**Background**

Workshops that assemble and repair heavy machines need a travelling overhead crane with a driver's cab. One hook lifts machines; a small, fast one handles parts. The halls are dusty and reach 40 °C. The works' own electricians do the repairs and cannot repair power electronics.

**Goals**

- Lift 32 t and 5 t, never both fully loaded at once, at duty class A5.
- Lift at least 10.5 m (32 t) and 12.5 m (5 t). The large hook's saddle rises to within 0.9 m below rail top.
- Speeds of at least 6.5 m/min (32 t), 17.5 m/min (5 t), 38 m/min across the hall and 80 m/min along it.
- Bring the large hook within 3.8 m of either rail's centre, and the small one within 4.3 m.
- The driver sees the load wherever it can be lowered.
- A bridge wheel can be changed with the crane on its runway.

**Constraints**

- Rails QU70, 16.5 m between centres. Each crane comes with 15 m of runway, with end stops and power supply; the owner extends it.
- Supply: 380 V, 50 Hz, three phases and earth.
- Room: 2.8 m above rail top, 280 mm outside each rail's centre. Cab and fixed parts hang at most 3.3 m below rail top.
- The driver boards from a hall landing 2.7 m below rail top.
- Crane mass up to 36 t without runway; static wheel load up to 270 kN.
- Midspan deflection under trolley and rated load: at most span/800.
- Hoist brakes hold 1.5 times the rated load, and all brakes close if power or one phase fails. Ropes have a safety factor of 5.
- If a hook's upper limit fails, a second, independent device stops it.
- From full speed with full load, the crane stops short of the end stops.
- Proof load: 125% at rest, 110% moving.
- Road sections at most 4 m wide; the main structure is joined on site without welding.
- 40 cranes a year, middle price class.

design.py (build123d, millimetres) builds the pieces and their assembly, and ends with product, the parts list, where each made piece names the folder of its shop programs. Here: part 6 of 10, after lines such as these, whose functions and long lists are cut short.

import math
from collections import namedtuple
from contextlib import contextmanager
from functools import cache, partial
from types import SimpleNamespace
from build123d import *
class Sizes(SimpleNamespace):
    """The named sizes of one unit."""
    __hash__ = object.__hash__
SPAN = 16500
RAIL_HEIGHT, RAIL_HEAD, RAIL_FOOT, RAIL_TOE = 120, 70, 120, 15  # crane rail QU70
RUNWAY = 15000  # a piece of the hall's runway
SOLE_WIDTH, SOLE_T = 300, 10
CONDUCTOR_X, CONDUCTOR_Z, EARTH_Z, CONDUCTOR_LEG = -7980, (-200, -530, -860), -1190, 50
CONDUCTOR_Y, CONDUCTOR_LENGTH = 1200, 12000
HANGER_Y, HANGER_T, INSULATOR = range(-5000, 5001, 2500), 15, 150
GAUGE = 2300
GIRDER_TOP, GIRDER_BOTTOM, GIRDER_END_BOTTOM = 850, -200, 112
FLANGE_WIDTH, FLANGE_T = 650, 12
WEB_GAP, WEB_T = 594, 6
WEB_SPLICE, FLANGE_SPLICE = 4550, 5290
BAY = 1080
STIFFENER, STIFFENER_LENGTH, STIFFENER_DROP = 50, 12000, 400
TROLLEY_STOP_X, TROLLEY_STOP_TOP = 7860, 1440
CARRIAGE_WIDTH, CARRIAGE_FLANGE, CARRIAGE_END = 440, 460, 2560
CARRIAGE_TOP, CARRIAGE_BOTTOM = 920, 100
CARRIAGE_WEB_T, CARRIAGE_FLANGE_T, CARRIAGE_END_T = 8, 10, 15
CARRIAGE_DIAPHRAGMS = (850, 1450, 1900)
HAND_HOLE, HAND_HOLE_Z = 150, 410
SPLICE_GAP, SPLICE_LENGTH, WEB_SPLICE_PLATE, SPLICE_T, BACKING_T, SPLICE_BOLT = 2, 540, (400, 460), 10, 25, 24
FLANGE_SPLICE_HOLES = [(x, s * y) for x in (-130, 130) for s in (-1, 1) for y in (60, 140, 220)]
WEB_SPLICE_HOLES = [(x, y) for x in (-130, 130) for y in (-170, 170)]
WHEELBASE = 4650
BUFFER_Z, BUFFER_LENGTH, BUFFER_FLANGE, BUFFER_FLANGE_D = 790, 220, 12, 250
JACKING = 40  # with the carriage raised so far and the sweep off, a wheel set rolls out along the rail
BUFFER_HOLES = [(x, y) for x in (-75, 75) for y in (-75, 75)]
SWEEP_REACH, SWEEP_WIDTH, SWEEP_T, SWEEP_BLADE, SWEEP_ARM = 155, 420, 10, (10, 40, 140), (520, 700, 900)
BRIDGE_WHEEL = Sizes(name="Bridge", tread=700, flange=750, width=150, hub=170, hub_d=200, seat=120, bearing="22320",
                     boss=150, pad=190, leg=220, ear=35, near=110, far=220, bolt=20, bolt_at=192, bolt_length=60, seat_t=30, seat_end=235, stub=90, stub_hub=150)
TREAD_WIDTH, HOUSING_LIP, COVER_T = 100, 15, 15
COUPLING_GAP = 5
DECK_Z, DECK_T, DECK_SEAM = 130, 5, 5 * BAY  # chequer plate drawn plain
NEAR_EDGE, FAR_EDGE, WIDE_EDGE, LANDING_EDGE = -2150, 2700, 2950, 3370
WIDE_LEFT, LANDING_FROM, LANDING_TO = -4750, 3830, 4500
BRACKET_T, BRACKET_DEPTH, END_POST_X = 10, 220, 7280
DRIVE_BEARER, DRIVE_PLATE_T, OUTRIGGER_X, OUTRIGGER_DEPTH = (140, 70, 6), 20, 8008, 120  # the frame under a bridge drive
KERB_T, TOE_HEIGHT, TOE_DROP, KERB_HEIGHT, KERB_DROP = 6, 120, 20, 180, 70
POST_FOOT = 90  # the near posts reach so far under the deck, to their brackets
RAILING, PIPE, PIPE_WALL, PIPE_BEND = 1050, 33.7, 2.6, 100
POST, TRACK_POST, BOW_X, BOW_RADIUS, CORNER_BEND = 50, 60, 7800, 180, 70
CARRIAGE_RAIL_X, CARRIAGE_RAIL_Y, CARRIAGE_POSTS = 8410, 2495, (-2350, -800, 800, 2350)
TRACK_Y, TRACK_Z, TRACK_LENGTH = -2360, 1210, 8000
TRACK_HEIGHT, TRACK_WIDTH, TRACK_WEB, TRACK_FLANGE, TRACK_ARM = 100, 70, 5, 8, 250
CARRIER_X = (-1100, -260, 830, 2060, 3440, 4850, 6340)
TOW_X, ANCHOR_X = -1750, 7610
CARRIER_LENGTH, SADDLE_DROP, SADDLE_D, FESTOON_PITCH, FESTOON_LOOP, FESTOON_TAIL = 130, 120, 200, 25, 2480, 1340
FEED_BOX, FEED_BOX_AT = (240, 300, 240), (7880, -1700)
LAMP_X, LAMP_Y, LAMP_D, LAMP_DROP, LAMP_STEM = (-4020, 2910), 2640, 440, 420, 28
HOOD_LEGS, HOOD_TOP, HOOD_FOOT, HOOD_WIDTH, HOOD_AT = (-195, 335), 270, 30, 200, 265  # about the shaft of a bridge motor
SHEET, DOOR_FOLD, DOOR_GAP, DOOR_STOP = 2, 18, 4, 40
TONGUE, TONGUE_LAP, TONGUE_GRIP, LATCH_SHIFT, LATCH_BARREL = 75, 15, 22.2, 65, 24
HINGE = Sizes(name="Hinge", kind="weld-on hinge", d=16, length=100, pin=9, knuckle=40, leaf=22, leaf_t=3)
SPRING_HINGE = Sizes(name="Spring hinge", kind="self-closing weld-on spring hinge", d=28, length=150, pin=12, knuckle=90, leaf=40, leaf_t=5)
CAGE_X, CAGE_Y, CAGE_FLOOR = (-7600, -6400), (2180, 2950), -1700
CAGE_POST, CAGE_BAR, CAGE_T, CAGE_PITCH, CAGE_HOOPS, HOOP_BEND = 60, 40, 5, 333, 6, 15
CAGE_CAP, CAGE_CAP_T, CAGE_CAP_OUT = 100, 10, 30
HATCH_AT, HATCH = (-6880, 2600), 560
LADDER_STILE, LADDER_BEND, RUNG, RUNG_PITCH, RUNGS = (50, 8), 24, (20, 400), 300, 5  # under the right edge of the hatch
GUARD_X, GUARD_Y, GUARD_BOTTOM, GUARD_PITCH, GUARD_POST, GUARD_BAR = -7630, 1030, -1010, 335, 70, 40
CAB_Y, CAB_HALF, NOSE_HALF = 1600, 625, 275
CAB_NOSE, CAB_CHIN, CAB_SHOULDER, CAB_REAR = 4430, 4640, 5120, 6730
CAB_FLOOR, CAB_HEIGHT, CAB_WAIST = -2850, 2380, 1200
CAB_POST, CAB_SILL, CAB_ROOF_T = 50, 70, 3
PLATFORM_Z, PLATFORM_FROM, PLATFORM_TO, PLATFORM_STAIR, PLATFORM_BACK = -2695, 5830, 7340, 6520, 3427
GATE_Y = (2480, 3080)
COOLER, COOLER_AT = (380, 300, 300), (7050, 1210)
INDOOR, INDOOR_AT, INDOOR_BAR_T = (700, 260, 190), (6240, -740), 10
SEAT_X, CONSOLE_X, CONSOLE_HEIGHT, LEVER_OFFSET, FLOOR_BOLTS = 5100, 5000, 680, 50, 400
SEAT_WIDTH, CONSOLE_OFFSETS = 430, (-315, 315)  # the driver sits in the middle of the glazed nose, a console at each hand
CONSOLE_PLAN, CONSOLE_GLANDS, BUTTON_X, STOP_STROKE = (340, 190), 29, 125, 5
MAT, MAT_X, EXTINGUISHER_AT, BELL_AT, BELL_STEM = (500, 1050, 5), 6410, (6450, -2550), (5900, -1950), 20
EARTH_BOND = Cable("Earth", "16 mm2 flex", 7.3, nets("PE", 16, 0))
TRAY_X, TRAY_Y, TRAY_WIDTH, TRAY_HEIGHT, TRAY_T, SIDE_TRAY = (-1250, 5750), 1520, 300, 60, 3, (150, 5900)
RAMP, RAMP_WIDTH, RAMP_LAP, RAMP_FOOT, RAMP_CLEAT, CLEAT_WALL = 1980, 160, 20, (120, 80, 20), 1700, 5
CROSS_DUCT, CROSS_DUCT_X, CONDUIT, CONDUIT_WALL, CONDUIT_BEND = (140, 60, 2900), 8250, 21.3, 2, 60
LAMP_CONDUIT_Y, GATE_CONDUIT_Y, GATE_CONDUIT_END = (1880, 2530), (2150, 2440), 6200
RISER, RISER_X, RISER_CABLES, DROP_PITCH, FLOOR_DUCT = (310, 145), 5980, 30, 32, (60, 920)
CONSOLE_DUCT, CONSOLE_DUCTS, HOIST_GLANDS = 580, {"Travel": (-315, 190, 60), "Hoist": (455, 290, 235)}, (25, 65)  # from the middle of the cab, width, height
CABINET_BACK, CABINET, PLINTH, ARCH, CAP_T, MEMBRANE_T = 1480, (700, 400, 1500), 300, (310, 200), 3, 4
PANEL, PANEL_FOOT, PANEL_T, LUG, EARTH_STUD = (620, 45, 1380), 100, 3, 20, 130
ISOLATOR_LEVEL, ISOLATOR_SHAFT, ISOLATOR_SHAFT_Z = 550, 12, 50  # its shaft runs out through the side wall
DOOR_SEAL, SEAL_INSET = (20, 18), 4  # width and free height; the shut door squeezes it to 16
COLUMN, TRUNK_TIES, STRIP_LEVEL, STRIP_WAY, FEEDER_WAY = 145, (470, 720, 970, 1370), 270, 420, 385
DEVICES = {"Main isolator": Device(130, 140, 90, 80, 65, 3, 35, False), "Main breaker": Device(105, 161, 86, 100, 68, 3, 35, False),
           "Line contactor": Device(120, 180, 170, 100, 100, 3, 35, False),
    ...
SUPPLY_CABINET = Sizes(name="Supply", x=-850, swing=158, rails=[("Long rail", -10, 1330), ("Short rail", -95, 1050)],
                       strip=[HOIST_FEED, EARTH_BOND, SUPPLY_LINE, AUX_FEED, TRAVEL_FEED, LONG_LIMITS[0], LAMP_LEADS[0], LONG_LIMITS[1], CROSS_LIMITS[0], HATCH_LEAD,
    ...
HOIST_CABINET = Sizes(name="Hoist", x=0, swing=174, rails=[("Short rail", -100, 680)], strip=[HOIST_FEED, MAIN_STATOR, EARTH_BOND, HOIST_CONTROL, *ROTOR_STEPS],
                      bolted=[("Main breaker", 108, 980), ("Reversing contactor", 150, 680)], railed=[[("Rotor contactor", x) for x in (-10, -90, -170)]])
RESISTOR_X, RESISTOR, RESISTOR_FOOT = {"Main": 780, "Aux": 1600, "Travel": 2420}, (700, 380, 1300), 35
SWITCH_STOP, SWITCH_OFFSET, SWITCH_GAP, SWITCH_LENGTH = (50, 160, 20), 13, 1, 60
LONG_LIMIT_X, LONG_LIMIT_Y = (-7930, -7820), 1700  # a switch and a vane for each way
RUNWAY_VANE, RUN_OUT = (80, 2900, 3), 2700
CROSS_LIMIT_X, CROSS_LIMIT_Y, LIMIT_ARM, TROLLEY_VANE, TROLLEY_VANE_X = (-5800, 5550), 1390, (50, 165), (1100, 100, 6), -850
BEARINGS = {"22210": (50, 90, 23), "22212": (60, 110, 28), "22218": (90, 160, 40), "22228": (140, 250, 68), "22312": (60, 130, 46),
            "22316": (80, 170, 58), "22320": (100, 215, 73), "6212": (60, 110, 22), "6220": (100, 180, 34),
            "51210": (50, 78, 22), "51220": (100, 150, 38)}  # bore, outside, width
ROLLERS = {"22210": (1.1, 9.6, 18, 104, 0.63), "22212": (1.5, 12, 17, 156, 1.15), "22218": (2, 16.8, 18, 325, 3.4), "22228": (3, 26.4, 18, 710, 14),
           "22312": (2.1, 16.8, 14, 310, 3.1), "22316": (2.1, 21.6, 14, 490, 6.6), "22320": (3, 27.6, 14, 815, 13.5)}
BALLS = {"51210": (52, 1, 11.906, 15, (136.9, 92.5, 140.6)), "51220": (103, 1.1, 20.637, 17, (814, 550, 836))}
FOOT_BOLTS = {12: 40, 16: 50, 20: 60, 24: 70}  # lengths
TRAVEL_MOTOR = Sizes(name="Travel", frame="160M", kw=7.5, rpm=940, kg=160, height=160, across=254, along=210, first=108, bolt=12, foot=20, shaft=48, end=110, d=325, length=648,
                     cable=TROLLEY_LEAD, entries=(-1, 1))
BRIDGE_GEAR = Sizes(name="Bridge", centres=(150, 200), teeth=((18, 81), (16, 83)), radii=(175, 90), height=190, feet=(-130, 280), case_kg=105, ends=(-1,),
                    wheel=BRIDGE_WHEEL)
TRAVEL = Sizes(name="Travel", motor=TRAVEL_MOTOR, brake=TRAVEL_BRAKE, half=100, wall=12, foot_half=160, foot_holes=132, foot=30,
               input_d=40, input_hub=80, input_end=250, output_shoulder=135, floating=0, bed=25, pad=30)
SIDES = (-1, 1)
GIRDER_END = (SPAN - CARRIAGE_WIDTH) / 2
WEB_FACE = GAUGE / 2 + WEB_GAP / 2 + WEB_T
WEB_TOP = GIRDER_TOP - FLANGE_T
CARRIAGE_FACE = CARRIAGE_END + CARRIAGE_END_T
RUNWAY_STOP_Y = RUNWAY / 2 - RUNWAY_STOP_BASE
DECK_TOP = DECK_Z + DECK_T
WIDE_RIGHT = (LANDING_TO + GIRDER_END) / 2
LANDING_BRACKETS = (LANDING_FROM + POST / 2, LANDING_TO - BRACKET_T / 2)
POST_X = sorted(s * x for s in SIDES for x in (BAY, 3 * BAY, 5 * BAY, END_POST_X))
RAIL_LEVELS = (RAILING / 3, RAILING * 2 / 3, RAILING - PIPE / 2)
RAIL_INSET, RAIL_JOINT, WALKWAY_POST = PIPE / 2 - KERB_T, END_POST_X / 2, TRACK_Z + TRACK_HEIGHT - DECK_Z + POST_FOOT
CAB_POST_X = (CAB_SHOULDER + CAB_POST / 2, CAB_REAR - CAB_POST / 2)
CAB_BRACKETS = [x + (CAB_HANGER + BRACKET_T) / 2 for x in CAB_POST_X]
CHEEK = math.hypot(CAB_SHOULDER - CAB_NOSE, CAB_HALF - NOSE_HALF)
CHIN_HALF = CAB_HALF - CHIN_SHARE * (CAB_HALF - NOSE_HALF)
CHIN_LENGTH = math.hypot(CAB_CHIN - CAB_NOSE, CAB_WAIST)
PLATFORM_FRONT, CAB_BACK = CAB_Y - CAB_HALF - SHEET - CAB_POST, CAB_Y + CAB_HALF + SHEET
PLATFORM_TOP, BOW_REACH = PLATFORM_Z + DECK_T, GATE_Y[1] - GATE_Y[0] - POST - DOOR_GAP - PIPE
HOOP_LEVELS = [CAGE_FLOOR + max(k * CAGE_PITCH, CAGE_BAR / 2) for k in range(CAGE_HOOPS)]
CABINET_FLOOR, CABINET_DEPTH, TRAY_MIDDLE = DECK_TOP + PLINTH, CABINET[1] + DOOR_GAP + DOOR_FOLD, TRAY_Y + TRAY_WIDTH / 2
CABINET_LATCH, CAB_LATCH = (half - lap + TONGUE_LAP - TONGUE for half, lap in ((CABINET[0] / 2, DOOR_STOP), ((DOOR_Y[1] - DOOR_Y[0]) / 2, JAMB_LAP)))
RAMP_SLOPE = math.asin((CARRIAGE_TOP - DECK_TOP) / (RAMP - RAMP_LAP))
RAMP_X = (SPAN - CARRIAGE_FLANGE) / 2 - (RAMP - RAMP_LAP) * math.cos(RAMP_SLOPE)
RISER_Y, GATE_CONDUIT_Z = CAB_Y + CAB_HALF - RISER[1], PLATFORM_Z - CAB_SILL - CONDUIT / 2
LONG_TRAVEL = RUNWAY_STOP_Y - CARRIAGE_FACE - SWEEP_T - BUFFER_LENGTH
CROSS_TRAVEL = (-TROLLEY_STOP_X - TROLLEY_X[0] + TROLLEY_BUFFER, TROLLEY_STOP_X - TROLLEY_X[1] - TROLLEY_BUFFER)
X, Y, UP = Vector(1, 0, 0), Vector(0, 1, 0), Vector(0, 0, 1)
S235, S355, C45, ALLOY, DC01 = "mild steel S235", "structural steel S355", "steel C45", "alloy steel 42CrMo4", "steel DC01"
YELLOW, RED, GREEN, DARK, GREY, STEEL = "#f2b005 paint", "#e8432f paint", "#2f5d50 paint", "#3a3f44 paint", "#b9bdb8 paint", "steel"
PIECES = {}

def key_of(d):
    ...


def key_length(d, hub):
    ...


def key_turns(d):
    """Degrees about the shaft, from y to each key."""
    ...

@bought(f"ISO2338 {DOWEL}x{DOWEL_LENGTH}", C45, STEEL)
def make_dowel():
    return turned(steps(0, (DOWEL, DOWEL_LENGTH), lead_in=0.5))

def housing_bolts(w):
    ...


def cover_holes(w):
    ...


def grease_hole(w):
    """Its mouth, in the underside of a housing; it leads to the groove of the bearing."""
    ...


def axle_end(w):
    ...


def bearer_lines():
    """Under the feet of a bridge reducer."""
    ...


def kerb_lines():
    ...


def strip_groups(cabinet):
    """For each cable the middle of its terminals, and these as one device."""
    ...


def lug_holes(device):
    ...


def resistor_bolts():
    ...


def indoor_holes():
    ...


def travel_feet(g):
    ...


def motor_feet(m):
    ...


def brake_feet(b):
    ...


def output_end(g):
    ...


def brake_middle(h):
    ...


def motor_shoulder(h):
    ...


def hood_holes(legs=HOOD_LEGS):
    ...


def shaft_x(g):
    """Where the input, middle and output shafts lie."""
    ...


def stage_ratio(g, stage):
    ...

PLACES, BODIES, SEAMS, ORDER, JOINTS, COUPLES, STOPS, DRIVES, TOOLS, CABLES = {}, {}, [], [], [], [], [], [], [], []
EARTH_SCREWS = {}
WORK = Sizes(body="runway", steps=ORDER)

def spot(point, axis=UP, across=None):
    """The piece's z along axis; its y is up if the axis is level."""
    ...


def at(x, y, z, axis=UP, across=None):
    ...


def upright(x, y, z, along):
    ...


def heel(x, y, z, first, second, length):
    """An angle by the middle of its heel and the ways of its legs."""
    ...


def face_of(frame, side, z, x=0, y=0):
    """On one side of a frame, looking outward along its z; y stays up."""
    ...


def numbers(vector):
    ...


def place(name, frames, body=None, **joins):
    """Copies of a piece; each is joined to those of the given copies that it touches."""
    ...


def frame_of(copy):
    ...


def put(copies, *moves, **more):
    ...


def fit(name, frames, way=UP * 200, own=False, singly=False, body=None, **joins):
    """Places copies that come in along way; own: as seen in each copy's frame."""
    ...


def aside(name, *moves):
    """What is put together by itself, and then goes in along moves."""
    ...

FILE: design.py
def bolts(d, length, frames, body=None, then=()):
    """then: the further way out of bolts that stand under something."""
    name = f"Bolt M{d}x{length}"
    PIECES[name] = {"bought": f"ISO4017 M{d}x{length}"}
    if then:
        put(place(name, frames, body), frames[0].z_axis.direction * (length + 1), *then)
    else:
        fit(name, frames, UP * (length + 5), own=True, body=body)


def nuts(d, frames, then=()):
    PIECES[f"Nut M{d}"] = {"bought": f"ISO4032 M{d}"}
    if then:
        put(place(f"Nut M{d}", frames), frames[0].z_axis.direction * 40, *then)
    else:
        fit(f"Nut M{d}", frames, UP * 40, own=True)


def keys(d, hub, frames, shafts, body):
    width, height, depth, _ = key_of(d)
    size = f"{width}x{height}x{key_length(d, hub)}"
    PIECES[f"Key {size}"] = {"bought": f"parallel key DIN 6885 A {size}", "material": C45, "finish": STEEL}
    return fit(f"Key {size}", [f * Rot(0, 0, turn) * Pos(0, d / 2 - depth, 0) for f in frames for turn in key_turns(d)], Y * 30, own=True, body=body, press=shafts)


def bearing_part(number, part, frame, body, name, grams=None, **joins):
    piece = f"Bearing {number} {part}"
    PIECES[piece] = {"bought": name, **({"material": "bearing steel 100Cr6", "finish": "ground steel", "grams": round(grams, 1)} if grams else {})}
    return place(piece, [frame], body, **joins)


def bearing_name(kind, number):
    return f"{kind} bearing {number}, " + " x ".join(map(str, BEARINGS[number]))


def roller_bearing(number, frame, body, travel, shaft):
    """Pressed onto a shaft that turns, along the frame's z."""
    *_, rating, kg = ROLLERS[number]
    name = f"{bearing_name('spherical roller', number)}, {rating} kN"
    put(bearing_part(number, "inner", frame, body, name, 600 * kg, press=shaft) + bearing_part(number, "outer", frame, WORK.body, name, 400 * kg),
        frame.z_axis.direction * travel)


def ball_bearing(number, frame, body, hub):
    """Pressed into a hub, along the frame's z."""
    name = f"BEARING {number}"
    put(bearing_part(number, "outer", frame, body, name, press=hub) + bearing_part(number, "inner", frame, WORK.body, name), frame.z_axis.direction * 100)


def thrust_bearing(number, frame, body, carrier):
    name, height = bearing_name("thrust ball", number), BEARINGS[number][2]
    frames = (frame, frame * Pos(0, 0, height / 2), frame * spot((0, 0, height), -UP))
    cage = joint(f"{body} balls", "hinge", frame, UP, carrier)
    parts = zip(("housing", "balls", "shaft"), frames, (carrier, cage, body), BALLS[number][-1])
    put([bearing_part(number, part, where, on, name, grams)[0] for part, where, on, grams in parts], UP * 200)


def joint(name, kind, frame, axis, on=None, moves=None, **more):
    JOINTS.append({"name": name, "type": kind, "on": on or WORK.body, "moves": moves or name, "at": numbers(frame.position), "axis": numbers(axis), **more})
    return moves or name


def hang(name, places, out, axis, swing, leaf, post, stop, h=HINGE):
    """A door, gate or lid that opens toward out; places lie on its face, in the gap; stop is the pair that meets when it is shut."""
    frames = [at(*(Vector(p) + out * h.d / 2), -axis, out) for p in places]
    for frame in frames:
        unit = place(f"{h.name} pin half", [frame], weld=post) + place(f"{h.name} socket half", [frame], name, weld=leaf)
        put(unit, out * 40)
    joint(name, "hinge", frames[0], axis, range=[0, swing], holds_by=unit if h is SPRING_HINGE else "hand")
    STOPS.append({"joint": name, "at": 0, "between": stop})


def latch_door(frame, leaf):
    """For the door that was hung last; the tongue goes in through the slot and then behind the stop."""
    door, out = JOINTS[-1], frame.z_axis.direction
    name = door["name"] + " latch"
    unit = place("Door latch handle", [frame], name) + place("Door latch case", [frame], door["name"], weld=leaf)
    put(unit, -frame.x_axis.direction * LATCH_SHIFT, out * 100)
    door["after"] = {joint(name, "hinge", frame, out, door["name"], range=[0, 90], holds_by=unit): 90}


def switch_stop(gap, out, toward, way, on):
    """A stop under the gap beside a door, with the switch that senses it; toward: the way to the door."""
    frame = at(*gap, out, toward)
    stop = fit("Switch stop", [frame * Pos(0, 0, -SWITCH_STOP[2] / 2)], way, weld=on)
    fit("Interlock switch", [frame * Pos(SWITCH_OFFSET, 0, -SWITCH_GAP)], -out * 50)
    return stop


def limit_switch(frame):
    """Through a plate that lies on the frame; it looks along -z."""
    fit("Limit switch", [frame], -UP * 40, own=True)
    fit("Limit switch nut", [frame * Pos(0, 0, DECK_T)], UP * 30, own=True)


# ---------------------------------------------------------------- wheel sets and drive trains
def wheel_seats(w, frame, webs, ribs):
    middle = (w.near + w.far) / 2
    upper = fit(f"{w.name} upper seat", [frame * spot((0, w.pad + w.seat_t / 2, s * middle), -Y, X) for s in SIDES], -UP * 600, weld=webs + ribs)
    fit(f"{w.name} back seat", [frame * spot((-w.pad - w.seat_t / 2, 0, s * middle), X, -Y) for s in SIDES], -UP * 600, weld=webs + upper)
    return upper


def wheel_set(w, frame, body, drive=None):
    """drive: the way in which the axle of a driven wheel stands out."""
    side = round(drive.dot(frame.z_axis.direction)) if drive else 0
    along, width = face_of(frame, side or 1, 0), BEARINGS[w.bearing][2]
    shaft = fit(f"{w.name} {'driven' if drive else 'idle'} axle", [along], body=body)
    keys(w.seat, w.hub, [along], shaft, body)
    tread = fit(f"{w.name} wheel", [along], UP * 500, own=True, body=body, press=shaft)
    for s, hand in zip(SIDES, ("left", "right")):
        fit(f"{w.name} {hand} housing", [frame], s * UP * 300, own=True)
        roller_bearing(w.bearing, face_of(frame, s, w.near + HOUSING_LIP), body, width + 200, shaft)
        cover = face_of(frame, s, w.far)
        fit(f"{w.name} {'open' if s == side else 'blind'} cover", [cover], UP * 200, own=True)
        bolts(12, 40, [cover * Pos(x, y, COVER_T) for x, y in cover_holes(w)])
    fit("Grease nipple", [face_of(frame, s, 0) * spot(grease_hole(w), -Y) for s in SIDES], -UP * 30)
    if drive:
        keys(w.stub, w.stub_hub, [along * Pos(0, 0, axle_end(w) - w.stub_hub / 2)], shaft, body)
    return shaft, tread


def wheel_bolts(w, frame):
    rows = [s * z for s in SIDES for z in housing_bolts(w)]
    bolts(w.bolt, w.bolt_length, [frame * spot((w.bolt_at, w.pad - w.ear, z), -Y) for z in rows] + [frame * spot((w.ear - w.pad, -w.bolt_at, z), X) for z in rows])


def rolls(body, w, travel, sign, tread, rails):
    rail = min(rails, key=lambda r: abs(Plane(frame_of(r)).to_local_coords(frame_of(tread[0]).position).X))
    COUPLES.append({"follows": body, "drive": travel, "ratio": sign * math.degrees(2 / w.tread), "between": [tread[0], rail], "friction": True, "planet": True})


def travel_reducer(g, name, output, toward, down, axis, turn, wheel_body, move, hubs):
    """output: the middle of its slow shaft; toward its input; down to its feet; axis toward the motor."""
    frame = spot(output, down.cross(toward), toward)
    shafts = [spot(output + toward * x, axis) for x in shaft_x(g)]
    bodies = [joint(f"{name} motor", "hinge", shafts[0], turn), joint(f"{name} middle shaft", "hinge", shafts[1], turn), wheel_body]
    parts = [place(f"{g.name} reducer {part}", [f], body, **({"press": hubs} if part == "output" else {}))[0]
             for part, f, body in zip(("input", "middle", "output"), shafts, bodies)]
    put(place(f"{g.name} reducer", [frame]) + parts, move)
    for stage in (1, 0):
        COUPLES.append({"follows": bodies[stage], "drive": bodies[stage + 1], "ratio": -stage_ratio(g, stage), "between": parts[stage:stage + 2], "unit": True})
    return frame, shafts[0], parts[:1]


def reducer_bolts(g, frame):
    for x, z in travel_feet(g):
        bolts(16, 50, [frame * spot((x, TRAVEL.foot - g.height, z), Y)], then=[frame.z_axis.direction * z / 2] + [UP * 1500] * (g is BRIDGE_GEAR))


def train_frames(h, shaft, thruster):
    """Where the brake and the motor stand on an input shaft."""
    return spot((shaft * Pos(0, 0, brake_middle(h))).position, thruster.cross(UP)), shaft * Pos(0, 0, motor_shoulder(h))


def travel_pad(shaft, thruster, bed):
    axis = shaft.z_axis.direction
    fit("Travel drive pad", [spot(shaft.position - UP * (TRAVEL_MOTOR.height + TRAVEL.pad / 2), thruster.cross(axis), thruster)], UP * 150 + axis * 150, weld=bed)


def drive_train(h, shaft, thruster, pinion, body):
    """Brake, couplings and motor, from the reducer outward."""
    (at_brake, at_motor), m, b, axis = train_frames(h, shaft, thruster), h.motor, h.brake, shaft.z_axis.direction
    fit(f"{b.name} brake", [at_brake], axis * 170)
    for s in SIDES:
        bolts(b.bolt, FOOT_BOLTS[b.bolt], [at_brake * spot((x, b.base - b.height, z), Y) for x, z in brake_feet(b) if s * x > 0],
              then=() if h.floating else [at_brake.x_axis.direction * s * 40, UP * 800])
    hub = fit(f"{h.name} brake coupling", [shaft * Pos(0, 0, h.input_end)], axis * 200, body=body, press=pinion)
    if h.floating:
        start = shaft * Pos(0, 0, h.input_end + COUPLING_GAP)
        with aside(f"{body} floating shaft", axis * 150):
            floating = fit(f"{h.name} floating shaft", [start], body=body, press=hub)
            keys(h.input_d, h.input_hub, [start * Pos(0, 0, z) for z in (h.input_hub / 2, h.floating - h.input_hub / 2)], floating, body)
            hub = fit(f"{h.name} motor coupling", [start * Pos(0, 0, h.floating)], axis * 150, body=body, press=floating)
    unit = place(f"{m.name} motor", [at_motor]) + place(f"{m.name} motor rotor", [at_motor], body, press=hub)
    put(unit, axis * (m.end + 10), UP * 800)
    for s in SIDES:
        bolts(m.bolt, FOOT_BOLTS[m.bolt], [at_motor * spot((x, m.foot - m.height, z), Y) for x, z in motor_feet(m) if s * x > 0],
              then=[at_motor.x_axis.direction * s * 90])
    return unit


def drive(name, unit, m, g, circumference):
    """circumference: the travel for one turn of the reducer's output."""
    speed = m.rpm / 60 / stage_ratio(g, 0) / stage_ratio(g, 1) * circumference
    rated = 0.9 * m.kw * 1e6 / speed
    DRIVES.append({"joint": name, "by": unit, "rated": round(rated, -2), "peak": round(2.2 * rated, -2), "speed": round(speed), "brake": True})


# ---------------------------------------------------------------- runway
def build_runway():
    soles = fit("Sole plate", [at(s * SPAN / 2, t * RUNWAY / 4, -RAIL_HEIGHT - SOLE_T / 2) for s in SIDES for t in SIDES], singly=True, weld=[])
    rails = fit("Runway rail", [at(s * SPAN / 2, -RUNWAY / 2, -RAIL_HEIGHT, Y) for s in SIDES], weld=soles)  # by their clips
    fit("Runway stop", [upright(s * SPAN / 2, t * RUNWAY_STOP_Y, 0, t * Y) for s in SIDES for t in SIDES], weld=soles)
    middle = LONG_TRAVEL - RUN_OUT + RUNWAY_VANE[1] / 2
    for s, end, x in zip(SIDES, ("Near", "Far"), LONG_LIMIT_X):
        fit(f"{end} runway vane", [upright(x, LONG_LIMIT_Y + s * middle, -RAIL_HEIGHT, X)], weld=soles)
    back, line = CONDUCTOR_X - INSULATOR, [CONDUCTOR_Y + y for y in HANGER_Y]
    hangers = fit("Conductor hanger", [upright(back, y, 0, Y) for y in line], -UP * 100, weld=soles)
    fit("Conductor rail", [heel(CONDUCTOR_X, CONDUCTOR_Y, z - CONDUCTOR_LEG / 2, UP, X, CONDUCTOR_LENGTH) for z in (*CONDUCTOR_Z, EARTH_Z)], X * 100, snap=hangers)
    return soles, rails


# ---------------------------------------------------------------- bridge
def build_girder(y):
    """Built on its top plate and closed by the bottom plate."""
    top = fit("Flange plate", [at(0, y, GIRDER_TOP - FLANGE_T / 2)])
    top = top + fit("Top end plate", [at(s * FLANGE_SPLICE, y, GIRDER_TOP - FLANGE_T / 2, UP, s * X) for s in SIDES], weld=top)
    full, short = ([x for x in row if y < 0 or not LANDING_FROM - BAY / 4 < x < LANDING_TO]
                   for row in ([k * BAY for k in range(-6, 7)], [(k + 0.5) * BAY for k in range(-7, 7)]))
    backing = [*LANDING_BRACKETS, CAB_BRACKETS[0]] if y > 0 else []  # behind the brackets of landing and cab, which stand between the bays
    inner = fit("Diaphragm", [upright(x, y, WEB_TOP, Y) for x in full + backing], -UP * 100, weld=top)
    inner = inner + fit("Short diaphragm", [upright(x, y, WEB_TOP, Y) for x in short], -UP * 100, weld=top)
    inner = inner + fit("End diaphragm", [upright(s * END_POST_X, y, WEB_TOP, Y) for s in SIDES], -UP * 100, weld=top)
    webs = []
    for t in SIDES:
        line = y + t * (WEB_GAP + WEB_T) / 2
        with aside(f"web at {line:.0f}", t * Y * 200):
            web = fit("Web", [upright(0, line, 0, X)], weld=top + inner)
            web = web + fit("End web", [upright(s * WEB_SPLICE, line, 0, s * X) for s in SIDES], t * Y * 100, weld=top + inner + web)
            fit("Web stiffener", [heel(0, y + t * WEB_GAP / 2, WEB_TOP - STIFFENER_DROP, -t * Y, UP, STIFFENER_LENGTH)], -t * Y * 100, weld=web)
        webs += web
    bottom = fit("Flange plate", [at(0, y, GIRDER_BOTTOM + FLANGE_T / 2)], -UP * 100, weld=webs)
    bottom = bottom + fit("Bottom end plate", [upright(s * FLANGE_SPLICE, y, 0, s * X) for s in SIDES], -UP * 500, weld=webs + bottom)
    return Sizes(top=top, webs=webs, bottom=bottom)


def bridge_wheel_frame(sx, sy):
    return upright(sx * SPAN / 2, sy * WHEELBASE / 2, BRIDGE_WHEEL.tread / 2, sy * Y)


def splice_faces(sx):
    """The four outer faces of an end carriage at its splice: kind, frame, thickness, holes."""
    x = sx * SPAN / 2
    return [("Flange", at(x, 0, z, s * UP), CARRIAGE_FLANGE_T, FLANGE_SPLICE_HOLES) for s, z in zip(SIDES, (CARRIAGE_BOTTOM, CARRIAGE_TOP))] + \
        [("Web", at(x + s * CARRIAGE_WIDTH / 2, 0, HAND_HOLE_Z, s * X), CARRIAGE_WEB_T, WEB_SPLICE_HOLES) for s in SIDES]


def build_carriage_half(sx, sy, girder):
    x = sx * SPAN / 2
    top = fit("Carriage top", [at(x, 0, CARRIAGE_TOP - CARRIAGE_FLANGE_T / 2, UP, sy * X)])
    inner = fit("Carriage diaphragm", [upright(x, sy * y, (CARRIAGE_TOP + CARRIAGE_BOTTOM) / 2, X) for y in CARRIAGE_DIAPHRAGMS], -UP * 100, weld=top)
    w, frame = BRIDGE_WHEEL, bridge_wheel_frame(sx, sy)
    rib = fit("Seat rib", [frame * spot((0, w.pad + w.seat_t, 0), X, -UP)], -UP * 100, weld=top)
    webs = [fit("Carriage web", [upright(x + s * (CARRIAGE_WIDTH - CARRIAGE_WEB_T) / 2, 0, 0, sy * Y)], s * X * 100,
                weld=top + inner + rib + girder.top + girder.webs + girder.bottom)[0] for s in SIDES]
    seats = wheel_seats(w, frame, webs, rib)
    bottom = fit("Carriage bottom", [at(x, 0, CARRIAGE_BOTTOM + CARRIAGE_FLANGE_T / 2, UP, sy * X)], -UP * 100, weld=webs)
    fit("Carriage end plate", [upright(x, sy * (CARRIAGE_END + CARRIAGE_END_T / 2), BUFFER_Z, X)], sy * Y * 100, weld=top + webs + seats)
    if sy < 0:
        for kind, frame, thickness, _ in splice_faces(sx):
            fit(f"{kind} backing", [frame * Pos(0, 0, -thickness - BACKING_T / 2)], Y * 300, weld=top + webs + bottom)
    return Sizes(top=top, webs=webs, bottom=bottom)


def build_half_bridge(sy, runway):
    half, y = "far" if sy > 0 else "near", sy * GAUGE / 2
    girder = build_girder(y)
    girder.roofs, girder.carriages, girder.stops, girder.axles = [], [], [], {}
    for sx, end in zip(SIDES, ("left", "right")):
        with aside(f"{half} {end} carriage", sx * X * 100):
            carriage = build_carriage_half(sx, sy, girder)
        girder.roofs += carriage.top
        girder.carriages += carriage.webs + carriage.bottom
        fit("Corner gusset", [heel(sx * GIRDER_END, y - sy * FLANGE_WIDTH / 2, z, -sx * X, -sy * Y, 0) for z in (WEB_TOP + FLANGE_T / 2, GIRDER_END_BOTTOM + FLANGE_T / 2)],
            -sx * X * 100 - sy * Y * 100, weld=carriage.webs + girder.top + girder.bottom)
        girder.stops += fit("Trolley stop", [at(sx * TROLLEY_STOP_X, y, GIRDER_TOP, UP, -sx * Y)], weld=girder.top + carriage.top)
    girder.rails = fit("Trolley rail", [at(-TROLLEY_STOP_X, y, GIRDER_TOP, X)], UP * 700, weld=girder.top)  # by its clips
    for sx, end in zip(SIDES, ("left", "right")):
        frame = bridge_wheel_frame(sx, sy)
        body = joint(f"{half} {end} wheel", "hinge", frame, X)
        with aside(f"{body} set", -UP * JACKING, sy * Y * 1200):
            girder.axles[sx], tread = wheel_set(BRIDGE_WHEEL, frame, body, -sx * X if sy > 0 else None)
        wheel_bolts(BRIDGE_WHEEL, frame)
        rolls(body, BRIDGE_WHEEL, "long travel", -1, tread, runway)
        buffer = at(sx * SPAN / 2, sy * (CARRIAGE_FACE + SWEEP_T), BUFFER_Z, sy * Y)
        with aside(f"{half} {end} sweep", sy * Y * 200):
            back = fit("Sweep plate", [buffer * Pos(0, 0, -SWEEP_T / 2)])
            fit("Rail sweep", [at(sx * SPAN / 2, sy * (CARRIAGE_FACE + SWEEP_REACH), 0, UP, -sy * X)], sy * Y * 100, weld=back)
        fit("Bridge buffer", [buffer], sy * Y * 100)
        bolts(12, 40, [buffer * Pos(u, v, BUFFER_FLANGE) for u, v in BUFFER_HOLES])
    return girder


def build_near_walkway(girder):
    under = []
    for name, row in (("Near end bracket", (POST_X[0], POST_X[-1])), ("Near bracket", POST_X[1:-1] + [s * 4 * BAY for s in SIDES])):
        under += fit(name, [upright(x, -WEB_FACE, DECK_Z, -Y) for x in row], -Y * 100, weld=girder.webs)
    y, z, face = (NEAR_EDGE - WEB_FACE) / 2, DECK_Z + DECK_T / 2, NEAR_EDGE - KERB_T
    deck = fit("Near deck", [at(0, y, z)], UP * 100 - Y * 100, weld=under + girder.webs)
    deck = deck + fit("Near end deck", [at(s * (GIRDER_END + DECK_SEAM) / 2, y, z, s * UP, s * X) for s in SIDES], -Y * 1400, weld=under + girder.webs + deck)
    toe = place("Toe board", [upright(0, face + KERB_T / 2, DECK_Z, s * X) for s in SIDES], weld=deck + under)
    for s, board in zip(SIDES, toe):
        put([board], UP * 450, -s * X * 100, -Y * 1400)  # over the covers of the wheel bearings
    hands = [(x - math.copysign(BRACKET_T / 2, x), -math.copysign(1, x) * X) for x in POST_X]
    posts = fit("Walkway post", [heel(x, face, DECK_Z - POST_FOOT + WALKWAY_POST / 2, hand, -Y, WALKWAY_POST) for x, hand in hands], -Y * 100, weld=toe + under)
    line, top = face + PIPE / 2, DECK_TOP + RAIL_LEVELS[-1]
    rails = fit("Near knee rail", [at(0, line, DECK_TOP + z, s * X) for z in RAIL_LEVELS[:2] for s in SIDES], Y * 100, singly=True, weld=posts)
    rails = rails + fit("Long handrail", [at(0, line, top, s * X) for s in SIDES], Y * 100, singly=True, weld=posts)
    fit("Handrail bow", [upright(s * END_POST_X, line, top, s * X) for s in SIDES], UP * 200, weld=posts + rails + deck)
    arms = fit("Track arm", [heel(x, face - TRACK_ARM / 2, TRACK_Z + TRACK_HEIGHT, hand, UP, TRACK_ARM) for x, hand in hands], weld=posts)
    with aside("festoon", -UP * 100):
        track = fit("Festoon track", [at(0, TRACK_Y, TRACK_Z, s * X) for s in SIDES], singly=True, weld=arms)
        for k, x in reversed(list(enumerate(CARRIER_X, 1))):
            frame = at(x, TRACK_Y, TRACK_Z)
            fit("Cable carrier", [frame], -X * (TRACK_LENGTH + x + CARRIER_LENGTH), body=joint(f"carrier {k}", "slide", frame, X))
            gathered = TOW_X + CROSS_TRAVEL[1] + k * (ANCHOR_X - TOW_X - CROSS_TRAVEL[1]) / (len(CARRIER_X) + 1)
            COUPLES.append({"follows": f"carrier {k}", "drive": "cross travel", "ratio": (gathered - x) / CROSS_TRAVEL[1], "cable": True})
        fit("Cable end clamp", [at(ANCHOR_X, TRACK_Y, TRACK_Z)], -UP * 100, weld=track)
    fit("Bridge terminal box", [at(*FEED_BOX_AT, DECK_TOP)], weld=deck)


def build_far_walkway(girder):
    under = fit("Landing bracket", [upright(x, WEB_FACE, DECK_Z, Y) for x in LANDING_BRACKETS], Y * 100, weld=girder.webs)
    under = under + fit("Wide end bracket", [upright(s * END_POST_X, WEB_FACE, DECK_Z, Y) for s in SIDES], Y * 100, weld=girder.webs)
    under = under + fit("Drive outrigger", [upright(s * (OUTRIGGER_X + DRIVE_PLATE_T / 2), WEB_FACE, CARRIAGE_BOTTOM, Y) for s in SIDES], -UP * 200, weld=girder.carriages)
    under = under + fit("Drive bearer", [at(s * OUTRIGGER_X, y, DECK_Z - DRIVE_BEARER[1] / 2, -s * X) for s in SIDES for y in bearer_lines()], -UP * 200, weld=under)
    row = [k * BAY for k in range(-6, 7) if not LANDING_FROM < k * BAY < LANDING_TO] + CAB_BRACKETS
    for name, narrow in (("Far bracket", True), ("Wide bracket", False)):
        under = under + fit(name, [upright(x, WEB_FACE, DECK_Z, Y) for x in row if (WIDE_LEFT < x < WIDE_RIGHT) == narrow], Y * 100, weld=girder.webs)
    deck = []
    for name, x in (("Far left deck", WIDE_LEFT), ("Far deck", WIDE_LEFT), ("Far right deck", LANDING_FROM)):
        deck = deck + fit(name, [at(x, WEB_FACE, DECK_Z + DECK_T / 2)], Y * 2000, weld=under + girder.webs + girder.carriages + deck)
    level = DECK_Z - KERB_DROP + KERB_HEIGHT / 2
    edge = fit("Middle kerb", [upright((WIDE_LEFT + LANDING_FROM) / 2, FAR_EDGE + KERB_T / 2, level, X)], Y * 50, weld=deck + under)
    for name, corners in kerb_lines().items():
        edge = edge + fit(f"{name} kerb", [at(*corners[0], level)], Y * 800, weld=deck + under)
    feet = [(x, FAR_EDGE if WIDE_LEFT < x < WIDE_RIGHT else WIDE_EDGE) for x in (*POST_X, LANDING_TO + POST, -BOW_X, BOW_X)]
    feet += [(x, LANDING_EDGE) for x in (LANDING_FROM + 2 * POST, LANDING_TO - POST)]
    posts = fit("Walkway post", [heel(x + TRACK_POST / 2, y + KERB_T, DECK_Z - KERB_DROP + WALKWAY_POST / 2, -X, Y, WALKWAY_POST) for x, y in feet], Y * 100, weld=edge)
    line = FAR_EDGE - RAIL_INSET
    rails = fit("Long handrail", [at(-RAIL_JOINT, line, DECK_TOP + z, X) for z in RAIL_LEVELS], -Y * 100, weld=posts)
    for name, x in (("Left", -RAIL_JOINT), ("Landing", RAIL_JOINT), ("Right", LANDING_TO)):
        fit(f"{name} handrail", [at(x, line, DECK_TOP + z) for z in RAIL_LEVELS], UP * 800, weld=posts + rails)
    return Sizes(deck=deck, brackets=under)


def build_carriage_railings(roofs):
    for s in SIDES:
        z = CARRIAGE_TOP + RAILING / 2
        frames = [heel(s * (CARRIAGE_RAIL_X + PIPE / 2), y, z, s * X, math.copysign(1, y) * Y, RAILING) for y in CARRIAGE_POSTS]
        frames += [heel(s * GIRDER_END, t * (CARRIAGE_RAIL_Y + PIPE / 2), z, s * X, t * Y, RAILING) for t in SIDES]
        posts = fit("Railing post", frames, weld=roofs)
        fit("Carriage handrail", [at(s * CARRIAGE_RAIL_X, 0, CARRIAGE_TOP + z, UP, s * X) for z in RAIL_LEVELS], UP * 800, weld=posts)


def build_bridge_drive(s, end, deck, axle_copy):
    g, axis, body = BRIDGE_GEAR, -s * X, f"far {end} wheel"
    stub = at(s * (SPAN / 2 - axle_end(BRIDGE_WHEEL)), WHEELBASE / 2, BRIDGE_WHEEL.tread / 2, axis)
    output = stub.position + axis * (COUPLING_GAP + output_end(g))
    bed = fit("Bridge drive bed", [spot(output - UP * (g.height + TRAVEL.bed / 2), axis.cross(Y), -Y)], UP * 100, weld=deck)
    hub = fit("Bridge wheel coupling", [stub], axis * 200, body=body, press=axle_copy)
    frame, shaft, pinion = travel_reducer(g, f"{end} bridge", output, -Y, -UP, axis, X, body, axis * (g.wheel.stub_hub + 10), hub)
    reducer_bolts(g, frame)
    travel_pad(shaft, -Y, bed)
    unit = drive_train(TRAVEL, shaft, -Y, pinion, f"{end} bridge motor")
    guard = spot(shaft.position + axis * HOOD_AT, -X)
    fit("Coupling guard", [guard], UP * 450)
    bolts(8, 12, [guard * spot((x, SHEET - g.height, 0), Y) for x in hood_holes()])
    return unit


def build_ladder(ends):
    x, y = HATCH_AT[0] + (HATCH + LADDER_STILE[0]) / 2 + 10, HATCH_AT[1]
    stiles = fit("Ladder frame", [upright(x, y, CAGE_FLOOR, Y)], UP * (DECK_Z - CAGE_FLOOR), weld=ends)
    fit("Ladder rung", [at(x, y - RUNG[1] / 2, DECK_TOP - (k + 1) * RUNG_PITCH - RUNG[0] / 2, Y) for k in range(RUNGS)], -X * 100, weld=stiles)


def build_cage(walkway, bottoms):
    (left, right), (front, back), height = CAGE_X, CAGE_Y, DECK_Z - CAGE_CAP_T - CAGE_FLOOR
    with aside("cage", -UP * 250):
        floor = fit("Cage floor", [at(left, front, CAGE_FLOOR - CAGE_T / 2)])
        corners = [(s, t, x, y) for s, x in zip(SIDES, CAGE_X) for t, y in zip(SIDES, CAGE_Y)]
        posts = fit("Cage post", [heel(x, y, CAGE_FLOOR + height / 2, -s * X, -t * Y, height) for s, t, x, y in corners], weld=floor)
        bars = fit("Cage hoop", [at((left + right) / 2, (front + back) / 2, z) for z in HOOP_LEVELS], UP * height, weld=posts)
        fit("Collector post", [upright(left + CAGE_T / 2, (front + back) / 2, 0, Y)], -X * 100, weld=bars)
        build_ladder(floor + walkway.deck)
        fit("Cage post cap", [at(x + s * (CAGE_CAP_OUT - CAGE_CAP / 2), y - t * CAGE_CAP / 2, DECK_Z - CAGE_CAP_T / 2) for s, t, x, y in corners], weld=posts + walkway.deck)
    arms = [at(left, (front + back) / 2, z - CONDUCTOR_LEG / 2, -X) for z in (*CONDUCTOR_Z, EARTH_Z)]
    put(place("Collector", arms), Y * CONDUCTOR_LENGTH / 2)  # run in from the ends of their rails
    bolts(12, 25, [face_of(arm, -1, CAGE_T) for arm in arms])
    posts = fit("Guard post", [at(GUARD_X + GUARD_POST / 2, s * (GUARD_Y - GUARD_POST / 2), GUARD_BOTTOM) for s in SIDES], -UP * 100, weld=bottoms)
    fit("Guard bar", [heel(GUARD_X + (GUARD_POST - GUARD_BAR) / 2, 0, GUARD_BOTTOM + k * GUARD_PITCH, X, UP, 2 * (GUARD_Y - GUARD_POST)) for k in range(3)], X * 150, weld=posts)
    x, y = HATCH_AT
    stop = switch_stop((x, y - (HATCH + DOOR_GAP) / 2, DECK_Z), UP, Y, -UP * 50, walkway.deck)
    lid = fit("Hatch lid", [at(x, y, DECK_Z + DECK_T / 2)], body="hatch")
    fit("Pull handle", [upright(x, y - HATCH / 2 + 60, DECK_TOP, X)], body="hatch", weld=lid)
    hang("hatch", [(x + s * HATCH / 3, y + (HATCH + DOOR_GAP) / 2, DECK_TOP) for s in SIDES], UP, -X, 94, lid, walkway.deck, lid + stop)


def ramp_frame():
    """x stands on the floor of the rising tray, z runs up it."""
    along = X * math.cos(RAMP_SLOPE) + UP * math.sin(RAMP_SLOPE)
    return at(RAMP_X, TRAY_Y + RAMP_WIDTH / 2, DECK_TOP, along, along.cross(Y))


def build_cable_ways(deck, near, far):
    fit("Main cable tray", [at(TRAY_X[0], TRAY_MIDDLE, DECK_TOP, X, UP)], UP * 1300, weld=deck)
    fit("Left cable tray", [at(TRAY_X[0], TRAY_Y + SIDE_TRAY[0] / 2, DECK_TOP, -X, UP)], UP * 1300, weld=deck)
    ramp = fit("Rising cable tray", [ramp_frame() * Rot(0, 0, -90)], UP * 1300, weld=deck + far.roofs)
    fit("Tray cleat", [ramp_frame() * Pos(TRAY_T, 0, RAMP_CLEAT)], weld=ramp)
    fit("Cross duct", [at(CROSS_DUCT_X, -CROSS_DUCT[2] / 2, CARRIAGE_TOP + SPLICE_T + CROSS_DUCT[1] / 2, Y)], UP * 600, weld=near.stops + far.stops)
    fit("Lamp conduit", [at(x, LAMP_CONDUIT_Y[0], DECK_TOP + CONDUIT / 2, Y) for x in LAMP_X], weld=deck)


def panel_frame(cabinet):
    return at(cabinet.x, CABINET_BACK + SHEET + PANEL[1], CABINET_FLOOR, Y)


def build_panel(cabinet, shell):
    panel, front = panel_frame(cabinet), Y * 500
    board = fit(f"{cabinet.name} mounting plate", [panel], front, weld=shell)
    rails = [fit(name, [panel * Pos(x, y)], front, weld=board) for name, x, y in cabinet.rails + [("Long rail", 0, STRIP_LEVEL)]]
    for name, x, y in cabinet.bolted:
        unit = fit(name, [panel * Pos(x, y)], front)
        if name == "Main isolator":
            knob = panel * spot((CABINET[0] / 2, y, ISOLATOR_SHAFT_Z), X, -UP)
            joint("isolator", "hinge", knob, -X, range=[0, 90], holds_by=fit("Isolator handle", [knob], -X * 200, body="isolator") + unit)
    bolts(6, 10, [panel * Pos(x + dx, y + dy, PANEL_T) for name, x, y in cabinet.bolted for dx, dy in lug_holes(DEVICES[name])])
    for rail, (_, _, y), row in zip(rails, cabinet.rails, cabinet.railed):
        put([place(name, [panel * Pos(x, y)], snap=rail)[0] for name, x in row], front)
    fit(f"{cabinet.name} terminal strip", [panel * Pos(0, STRIP_LEVEL)], front, snap=rails[-1])
    bolts(6, 10, [panel * Pos(strip_groups(cabinet)[EARTH_BOND][0], EARTH_STUD)])  # the earth screw, which holds nothing else
    EARTH_SCREWS[cabinet.name] = f"Bolt M6x10-{len(PLACES['Bolt M6x10'])}"


def build_cabinet(cabinet, deck):
    x = cabinet.x
    with aside(f"{cabinet.name.lower()} cabinet", UP * 1700):
        shell = fit(f"{cabinet.name} cabinet shell", [at(x, CABINET_BACK, DECK_TOP)], weld=deck)
        floor = fit(f"{cabinet.name} cabinet floor", [at(x, CABINET_BACK, CABINET_FLOOR - CAP_T / 2)], Y * 500, weld=shell)
        cap = fit("Cabinet cap", [at(x, CABINET_BACK, CABINET_FLOOR + CABINET[2] + CAP_T / 2)], weld=shell)
        build_panel(cabinet, shell)
        fit(f"{cabinet.name} cabinet grommet", [at(x, CABINET_BACK, CABINET_FLOOR + MEMBRANE_T / 2)], Y * 500, glue=floor)
    return shell + floor + cap

def close_cabinet(cabinet, shell):
    """Once its cables are in."""
    (width, depth, height), x, name = CABINET, cabinet.x, f"{cabinet.name.lower()} cabinet door"
    middle, gap, front = CABINET_FLOOR + height / 2, CABINET_BACK + depth + DOOR_GAP / 2, CABINET_BACK + CABINET_DEPTH
    stop = fit("Door stop", [at(x, gap, middle, Y)], Y * 50, weld=shell)
    with aside(f"{name} leaf", Y * 100):
        door = fit("Cabinet door", [at(x, front, middle, UP, -X)], body=name)
        fit("Door seal", [at(x, front - SHEET - DOOR_SEAL[1] / 2, middle, Y)], -Y * 50, body=name, glue=door)
    hang(name, [(x + width / 2, gap, middle + s * height / 3) for s in SIDES], X, -UP, cabinet.swing, door, shell, door + stop)
    latch_door(at(x - CABINET_LATCH, front, middle, Y), door)


def build_electrics(deck, girder):
    shells = [(cabinet, build_cabinet(cabinet, deck)) for cabinet in (SUPPLY_CABINET, HOIST_CABINET)]
    for name, x in RESISTOR_X.items():
        fit(f"{name} resistor bank", [at(x, TRAY_MIDDLE, DECK_TOP)], UP * 1400)
    feet = [at(x, y, DECK_TOP + 5) for x, y in resistor_bolts()]
    bolts(12, 25, feet)
    nuts(12, [face_of(foot, -1, 5 + DECK_T) for foot in feet])
    for x in LAMP_X:
        put(place("Lamp", [at(x, LAMP_Y, DECK_Z)]) + place("Lamp bulb", [at(x, LAMP_Y, DECK_Z - 193)]), -UP * 200)
    nuts(16, [at(x, LAMP_Y, DECK_TOP) for x in LAMP_X])
    for x in LONG_LIMIT_X:
        limit_switch(at(x, LONG_LIMIT_Y, DECK_Z))
    for x in CROSS_LIMIT_X:
        fit("Limit bracket", [upright(x, CROSS_LIMIT_Y, GIRDER_TOP + LIMIT_ARM[1], X)], weld=girder.top)
        limit_switch(at(x, CROSS_LIMIT_Y, GIRDER_TOP + LIMIT_ARM[1], -UP))
    return shells


def glaze(frame, *windows, body=None):
    out = math.copysign(40, frame.z_axis.direction.dot(frame.position - at(SEAT_X, CAB_Y, CAB_FLOOR).position))
    for w in windows:
        WORK.steps.append({"put": place(f"{w.name} glazing strip", [frame], body), "in_place": "threaded"})
        fit(f"{w.name} pane", [frame], UP * out, own=True, body=body)


def build_cab_shell():
    low, inside = CAB_FLOOR - DECK_T - CAB_SILL / 2, CAB_HALF - CAB_POST
    lines = [CAB_Y + s * (CAB_HALF - CAB_POST / 2) for s in SIDES]
    floor = fit("Cab floor", [at(CAB_SHOULDER, CAB_Y, CAB_FLOOR - DECK_T / 2)])
    sills = fit("Cab long beam", [at(CAB_SHOULDER + CAB_POST, y, low, X) for y in lines], -UP * 100, weld=floor)
    fit("Cab cross beam", [at(PLATFORM_FROM, CAB_Y - inside, low, Y)], -UP * 100, weld=floor + sills)
    beams = fit("Platform edge beam", [at(x, CAB_Y - CAB_HALF - SHEET, low, Y) for x in CAB_POST_X], -UP * 100, weld=floor + sills)
    fit("Cab nose rib", [upright(CAB_SHOULDER, CAB_Y + s * (CHIN_HALF - 30), CAB_FLOOR - DECK_T, -X) for s in SIDES], -UP * 100, weld=floor + beams)
    posts = fit("Cab post", [at(x, y, CAB_FLOOR) for x in CAB_POST_X for y in lines], weld=floor)
    high = CAB_FLOOR + CAB_HEIGHT - CAB_SILL / 2
    heads = fit("Cab cross beam", [at(x, CAB_Y - inside, high, Y) for x in CAB_POST_X], weld=posts)
    heads = heads + fit("Cab long beam", [at(CAB_SHOULDER + CAB_POST, y, high, X) for y in lines], weld=posts)
    sides, cheeks = [], []
    for s in SIDES:
        sides += fit("Cab far side" if s > 0 else "Cab near side", [upright(CAB_SHOULDER, CAB_Y + s * (CAB_HALF + SHEET / 2), CAB_FLOOR, X)], s * Y * 100, weld=floor + posts)
        along = Vector(CAB_NOSE - CAB_SHOULDER, s * (NOSE_HALF - CAB_HALF)) / CHEEK
        out = s * along.cross(UP)
        cheeks += fit("Cab cheek", [upright(*(Vector(CAB_SHOULDER, CAB_Y + s * CAB_HALF, CAB_FLOOR) + out * SHEET / 2), along)], out * 100, weld=floor + sides)
    out = Vector(-CAB_WAIST, 0, CAB_NOSE - CAB_CHIN) / CHIN_LENGTH
    chin = fit("Cab lower front", [at(*(Vector(CAB_CHIN, CAB_Y, CAB_FLOOR) + out * SHEET / 2), out, -Y)], -X * 100, weld=floor + cheeks)
    brow = fit("Cab upper front", [at(CAB_NOSE - SHEET / 2, CAB_Y, CAB_FLOOR + CAB_WAIST, -X)], -X * 100, weld=cheeks + chin)
    rear = fit("Cab rear", [at(CAB_REAR + SHEET / 2, CAB_Y, CAB_FLOOR, X)], X * 100, weld=floor + posts)
    return Sizes(floor=floor, sides=sides, cheeks=cheeks, chin=chin, brow=brow, rear=rear, frame=posts + heads)


def build_platform(cab):
    z, edge = PLATFORM_Z - CAB_SILL / 2, PLATFORM_TO - CAB_POST / 2
    bearers = [fit("Cab long beam", [at(PLATFORM_FROM, CAB_Y + s * (CAB_HALF + SHEET + CAB_POST / 2), z, X)], s * Y * 100, weld=cab.sides)[0] for s in SIDES]
    beams = fit("Platform edge beam", [at(edge, CAB_Y - CAB_HALF - SHEET, z, Y)], weld=bearers)
    arms = fit("Cab cross beam", [at(x, CAB_BACK + CAB_POST, z, Y) for x in (PLATFORM_STAIR + CAB_POST / 2, edge)], weld=bearers)
    beams = beams + fit("Platform end beam", [at(PLATFORM_STAIR + CAB_POST, PLATFORM_BACK - CAB_POST / 2, z, X)], weld=arms)
    deck = fit("Platform deck", [at(CAB_REAR, PLATFORM_FRONT, PLATFORM_Z + DECK_T / 2)], (X + Y + UP) * 100, weld=bearers + beams + arms)
    x, y, z = PLATFORM_TO - PIPE, PLATFORM_BACK - PIPE, PLATFORM_TOP + RAILING / 2
    posts = fit("Railing post", [heel(x, GATE_Y[0], z, -Y, -X, RAILING), heel(x, GATE_Y[1], z, Y, -X, RAILING), heel(x, PLATFORM_FRONT + 150, z, Y, -X, RAILING),
                                 heel(PLATFORM_STAIR + 2 * DECK_T, y, z, X, -Y, RAILING), heel(x - 150, y, z, X, -Y, RAILING),
                                 heel(PLATFORM_STAIR + PIPE, CAB_BACK + BOW_REACH + POST / 2, z, -Y, X, RAILING)], weld=deck)
    fit("Railing bow", [upright(PLATFORM_STAIR + PIPE / 2, CAB_BACK, PLATFORM_TOP, Y)], Y * 100 - X * 100, weld=posts + cab.sides)
    rails = fit("Platform front rail", [at(x + PIPE / 2, PLATFORM_FRONT + CAB_POST + PIPE / 2, PLATFORM_TOP + h) for h in RAIL_LEVELS], X * 100 - Y * 20, weld=posts + cab.rear)
    fit("Platform back rail", [at(x + PIPE / 2, y + PIPE / 2, PLATFORM_TOP + h) for h in RAIL_LEVELS], (X + Y) * 100, weld=posts)
    line, back = x - POST / 2, GATE_Y[1] - DOOR_GAP
    stop = switch_stop((line + PIPE / 2, GATE_Y[0] + SWITCH_STOP[0] / 2, PLATFORM_TOP + RAIL_LEVELS[1]), -X, Y, Y * 50, posts + rails)
    fit("Gate cable duct", [at(GATE_CONDUIT_END, GATE_CONDUIT_Y[0], GATE_CONDUIT_Z)], X * 1200, weld=beams + arms)
    with aside("gate leaf", -X * 100):
        stile = fit("Gate stile", [at(line, back - POST / 2, PLATFORM_TOP + 200)], body="gate")
        bow = fit("Railing bow", [upright(line, back - POST, PLATFORM_TOP, -Y)], -Y * 100, body="gate", weld=stile)
    hang("gate", [(x - POST, back + DOOR_GAP / 2, z + 100 + s * 300) for s in SIDES], -X, -UP, 110, stile, posts, bow + stop, SPRING_HINGE)
    return arms


def floor_bolts(heads, *then):
    bolts(12, 25, heads, then=[*then, UP * CAB_HEIGHT])
    nuts(12, [face_of(head, -1, 5 + DECK_T) for head in heads])


def furnish_cab(floor, near_wall, far_wall):
    """Before the roof goes on."""
    bell_at = at(BELL_AT[0], CAB_BACK, BELL_AT[1], Y)
    fit("Alarm bell", [bell_at], Y * 50)
    nuts(16, [face_of(bell_at, -1, SHEET)], then=[-Y * 100, UP * CAB_HEIGHT])
    put(place("Riser duct", [at(RISER_X, RISER_Y, CAB_FLOOR)], weld=floor + far_wall), -Y * 100, UP * CAB_HEIGHT)
    fit("Floor duct", [at(RISER_X, RISER_Y - FLOOR_DUCT[1] / 2, CAB_FLOOR + FLOOR_DUCT[0], Y, X)], UP * CAB_HEIGHT, weld=floor)
    fit("Floor mat", [at(MAT_X, CAB_Y, CAB_FLOOR + MAT[2] / 2)], UP * CAB_HEIGHT, glue=floor)
    put(place("Fire extinguisher", [at(EXTINGUISHER_AT[0], CAB_Y - CAB_HALF, EXTINGUISHER_AT[1])], weld=near_wall), Y * 100, UP * CAB_HEIGHT)
    seat_at = at(SEAT_X, CAB_Y, CAB_FLOOR)
    into_nose = (UP * CAB_HEIGHT / 4, X * 450, UP * CAB_HEIGHT)  # behind the front beam of the roof, and then forward
    put(place("Driver seat", [seat_at]), *into_nose)
    floor_bolts([seat_at * Pos(s * FLOOR_BOLTS / 2, 0, 5) for s in SIDES], -Y * 300)
    for s, y in zip(SIDES, CONSOLE_OFFSETS):
        desk = at(CONSOLE_X, CAB_Y + y, CAB_FLOOR)
        unit = place("Travel console" if s < 0 else "Hoist console", [desk])
        for t, motion in zip(SIDES, ("long travel", "cross travel") if s < 0 else ("main hoist", "aux hoist")):
            pivot = desk * Pos(0, t * LEVER_OFFSET, CONSOLE_HEIGHT - 15)
            unit += place("Controller lever", [pivot], f"{motion} lever")
            joint(f"{motion} lever", "hinge", pivot, Y, range=[-35, 35], holds_by=[unit[-1], unit[0]])
        if s > 0:
            button = desk * Pos(BUTTON_X, 0, CONSOLE_HEIGHT)
            unit += place("Emergency stop", [button], "emergency stop")
            joint("emergency stop", "slide", button, -UP, range=[0, STOP_STROKE], holds_by=[unit[-1], unit[0]])
        put(unit, *into_nose)
        floor_bolts([desk * Pos(t * FLOOR_BOLTS / 2, 0, 5) for t in SIDES])
    for name, (y, _, height) in CONSOLE_DUCTS.items():
        cover = at(RISER_X - (RISER[0] + CONSOLE_DUCT) / 2, CAB_Y + y, CAB_FLOOR + height, X, -Y)
        put(place(f"{name} console duct", [cover], weld=floor), UP * 10 - Y * 50, UP * CAB_HEIGHT)
    fit("Cooler outdoor unit", [at(*COOLER_AT, PLATFORM_TOP)], UP * CAB_HEIGHT)
    floor_bolts([at(COOLER_AT[0], COOLER_AT[1] + s * (COOLER[1] / 2 + 25), PLATFORM_TOP + 5) for s in SIDES])
    wall_at = at(INDOOR_AT[0], CAB_Y - CAB_HALF, INDOOR_AT[1], Y)
    put(place("Cooler bar", [wall_at * Pos(0, 0, INDOOR_BAR_T / 2)], weld=near_wall), Y * 100, UP * 1000)
    put(place("Cooler indoor unit", [wall_at * Pos(0, 0, INDOOR_BAR_T)]), Y * 100, UP * 1000)
    bolts(8, 12, [wall_at * Pos(x, y, INDOOR_BAR_T + 3) for x, y in indoor_holes()], then=[Y * 100, UP * 1000])
    fit("Cooler line", [upright(0, CAB_Y - CAB_HALF, 0, X)], -Y * 200)
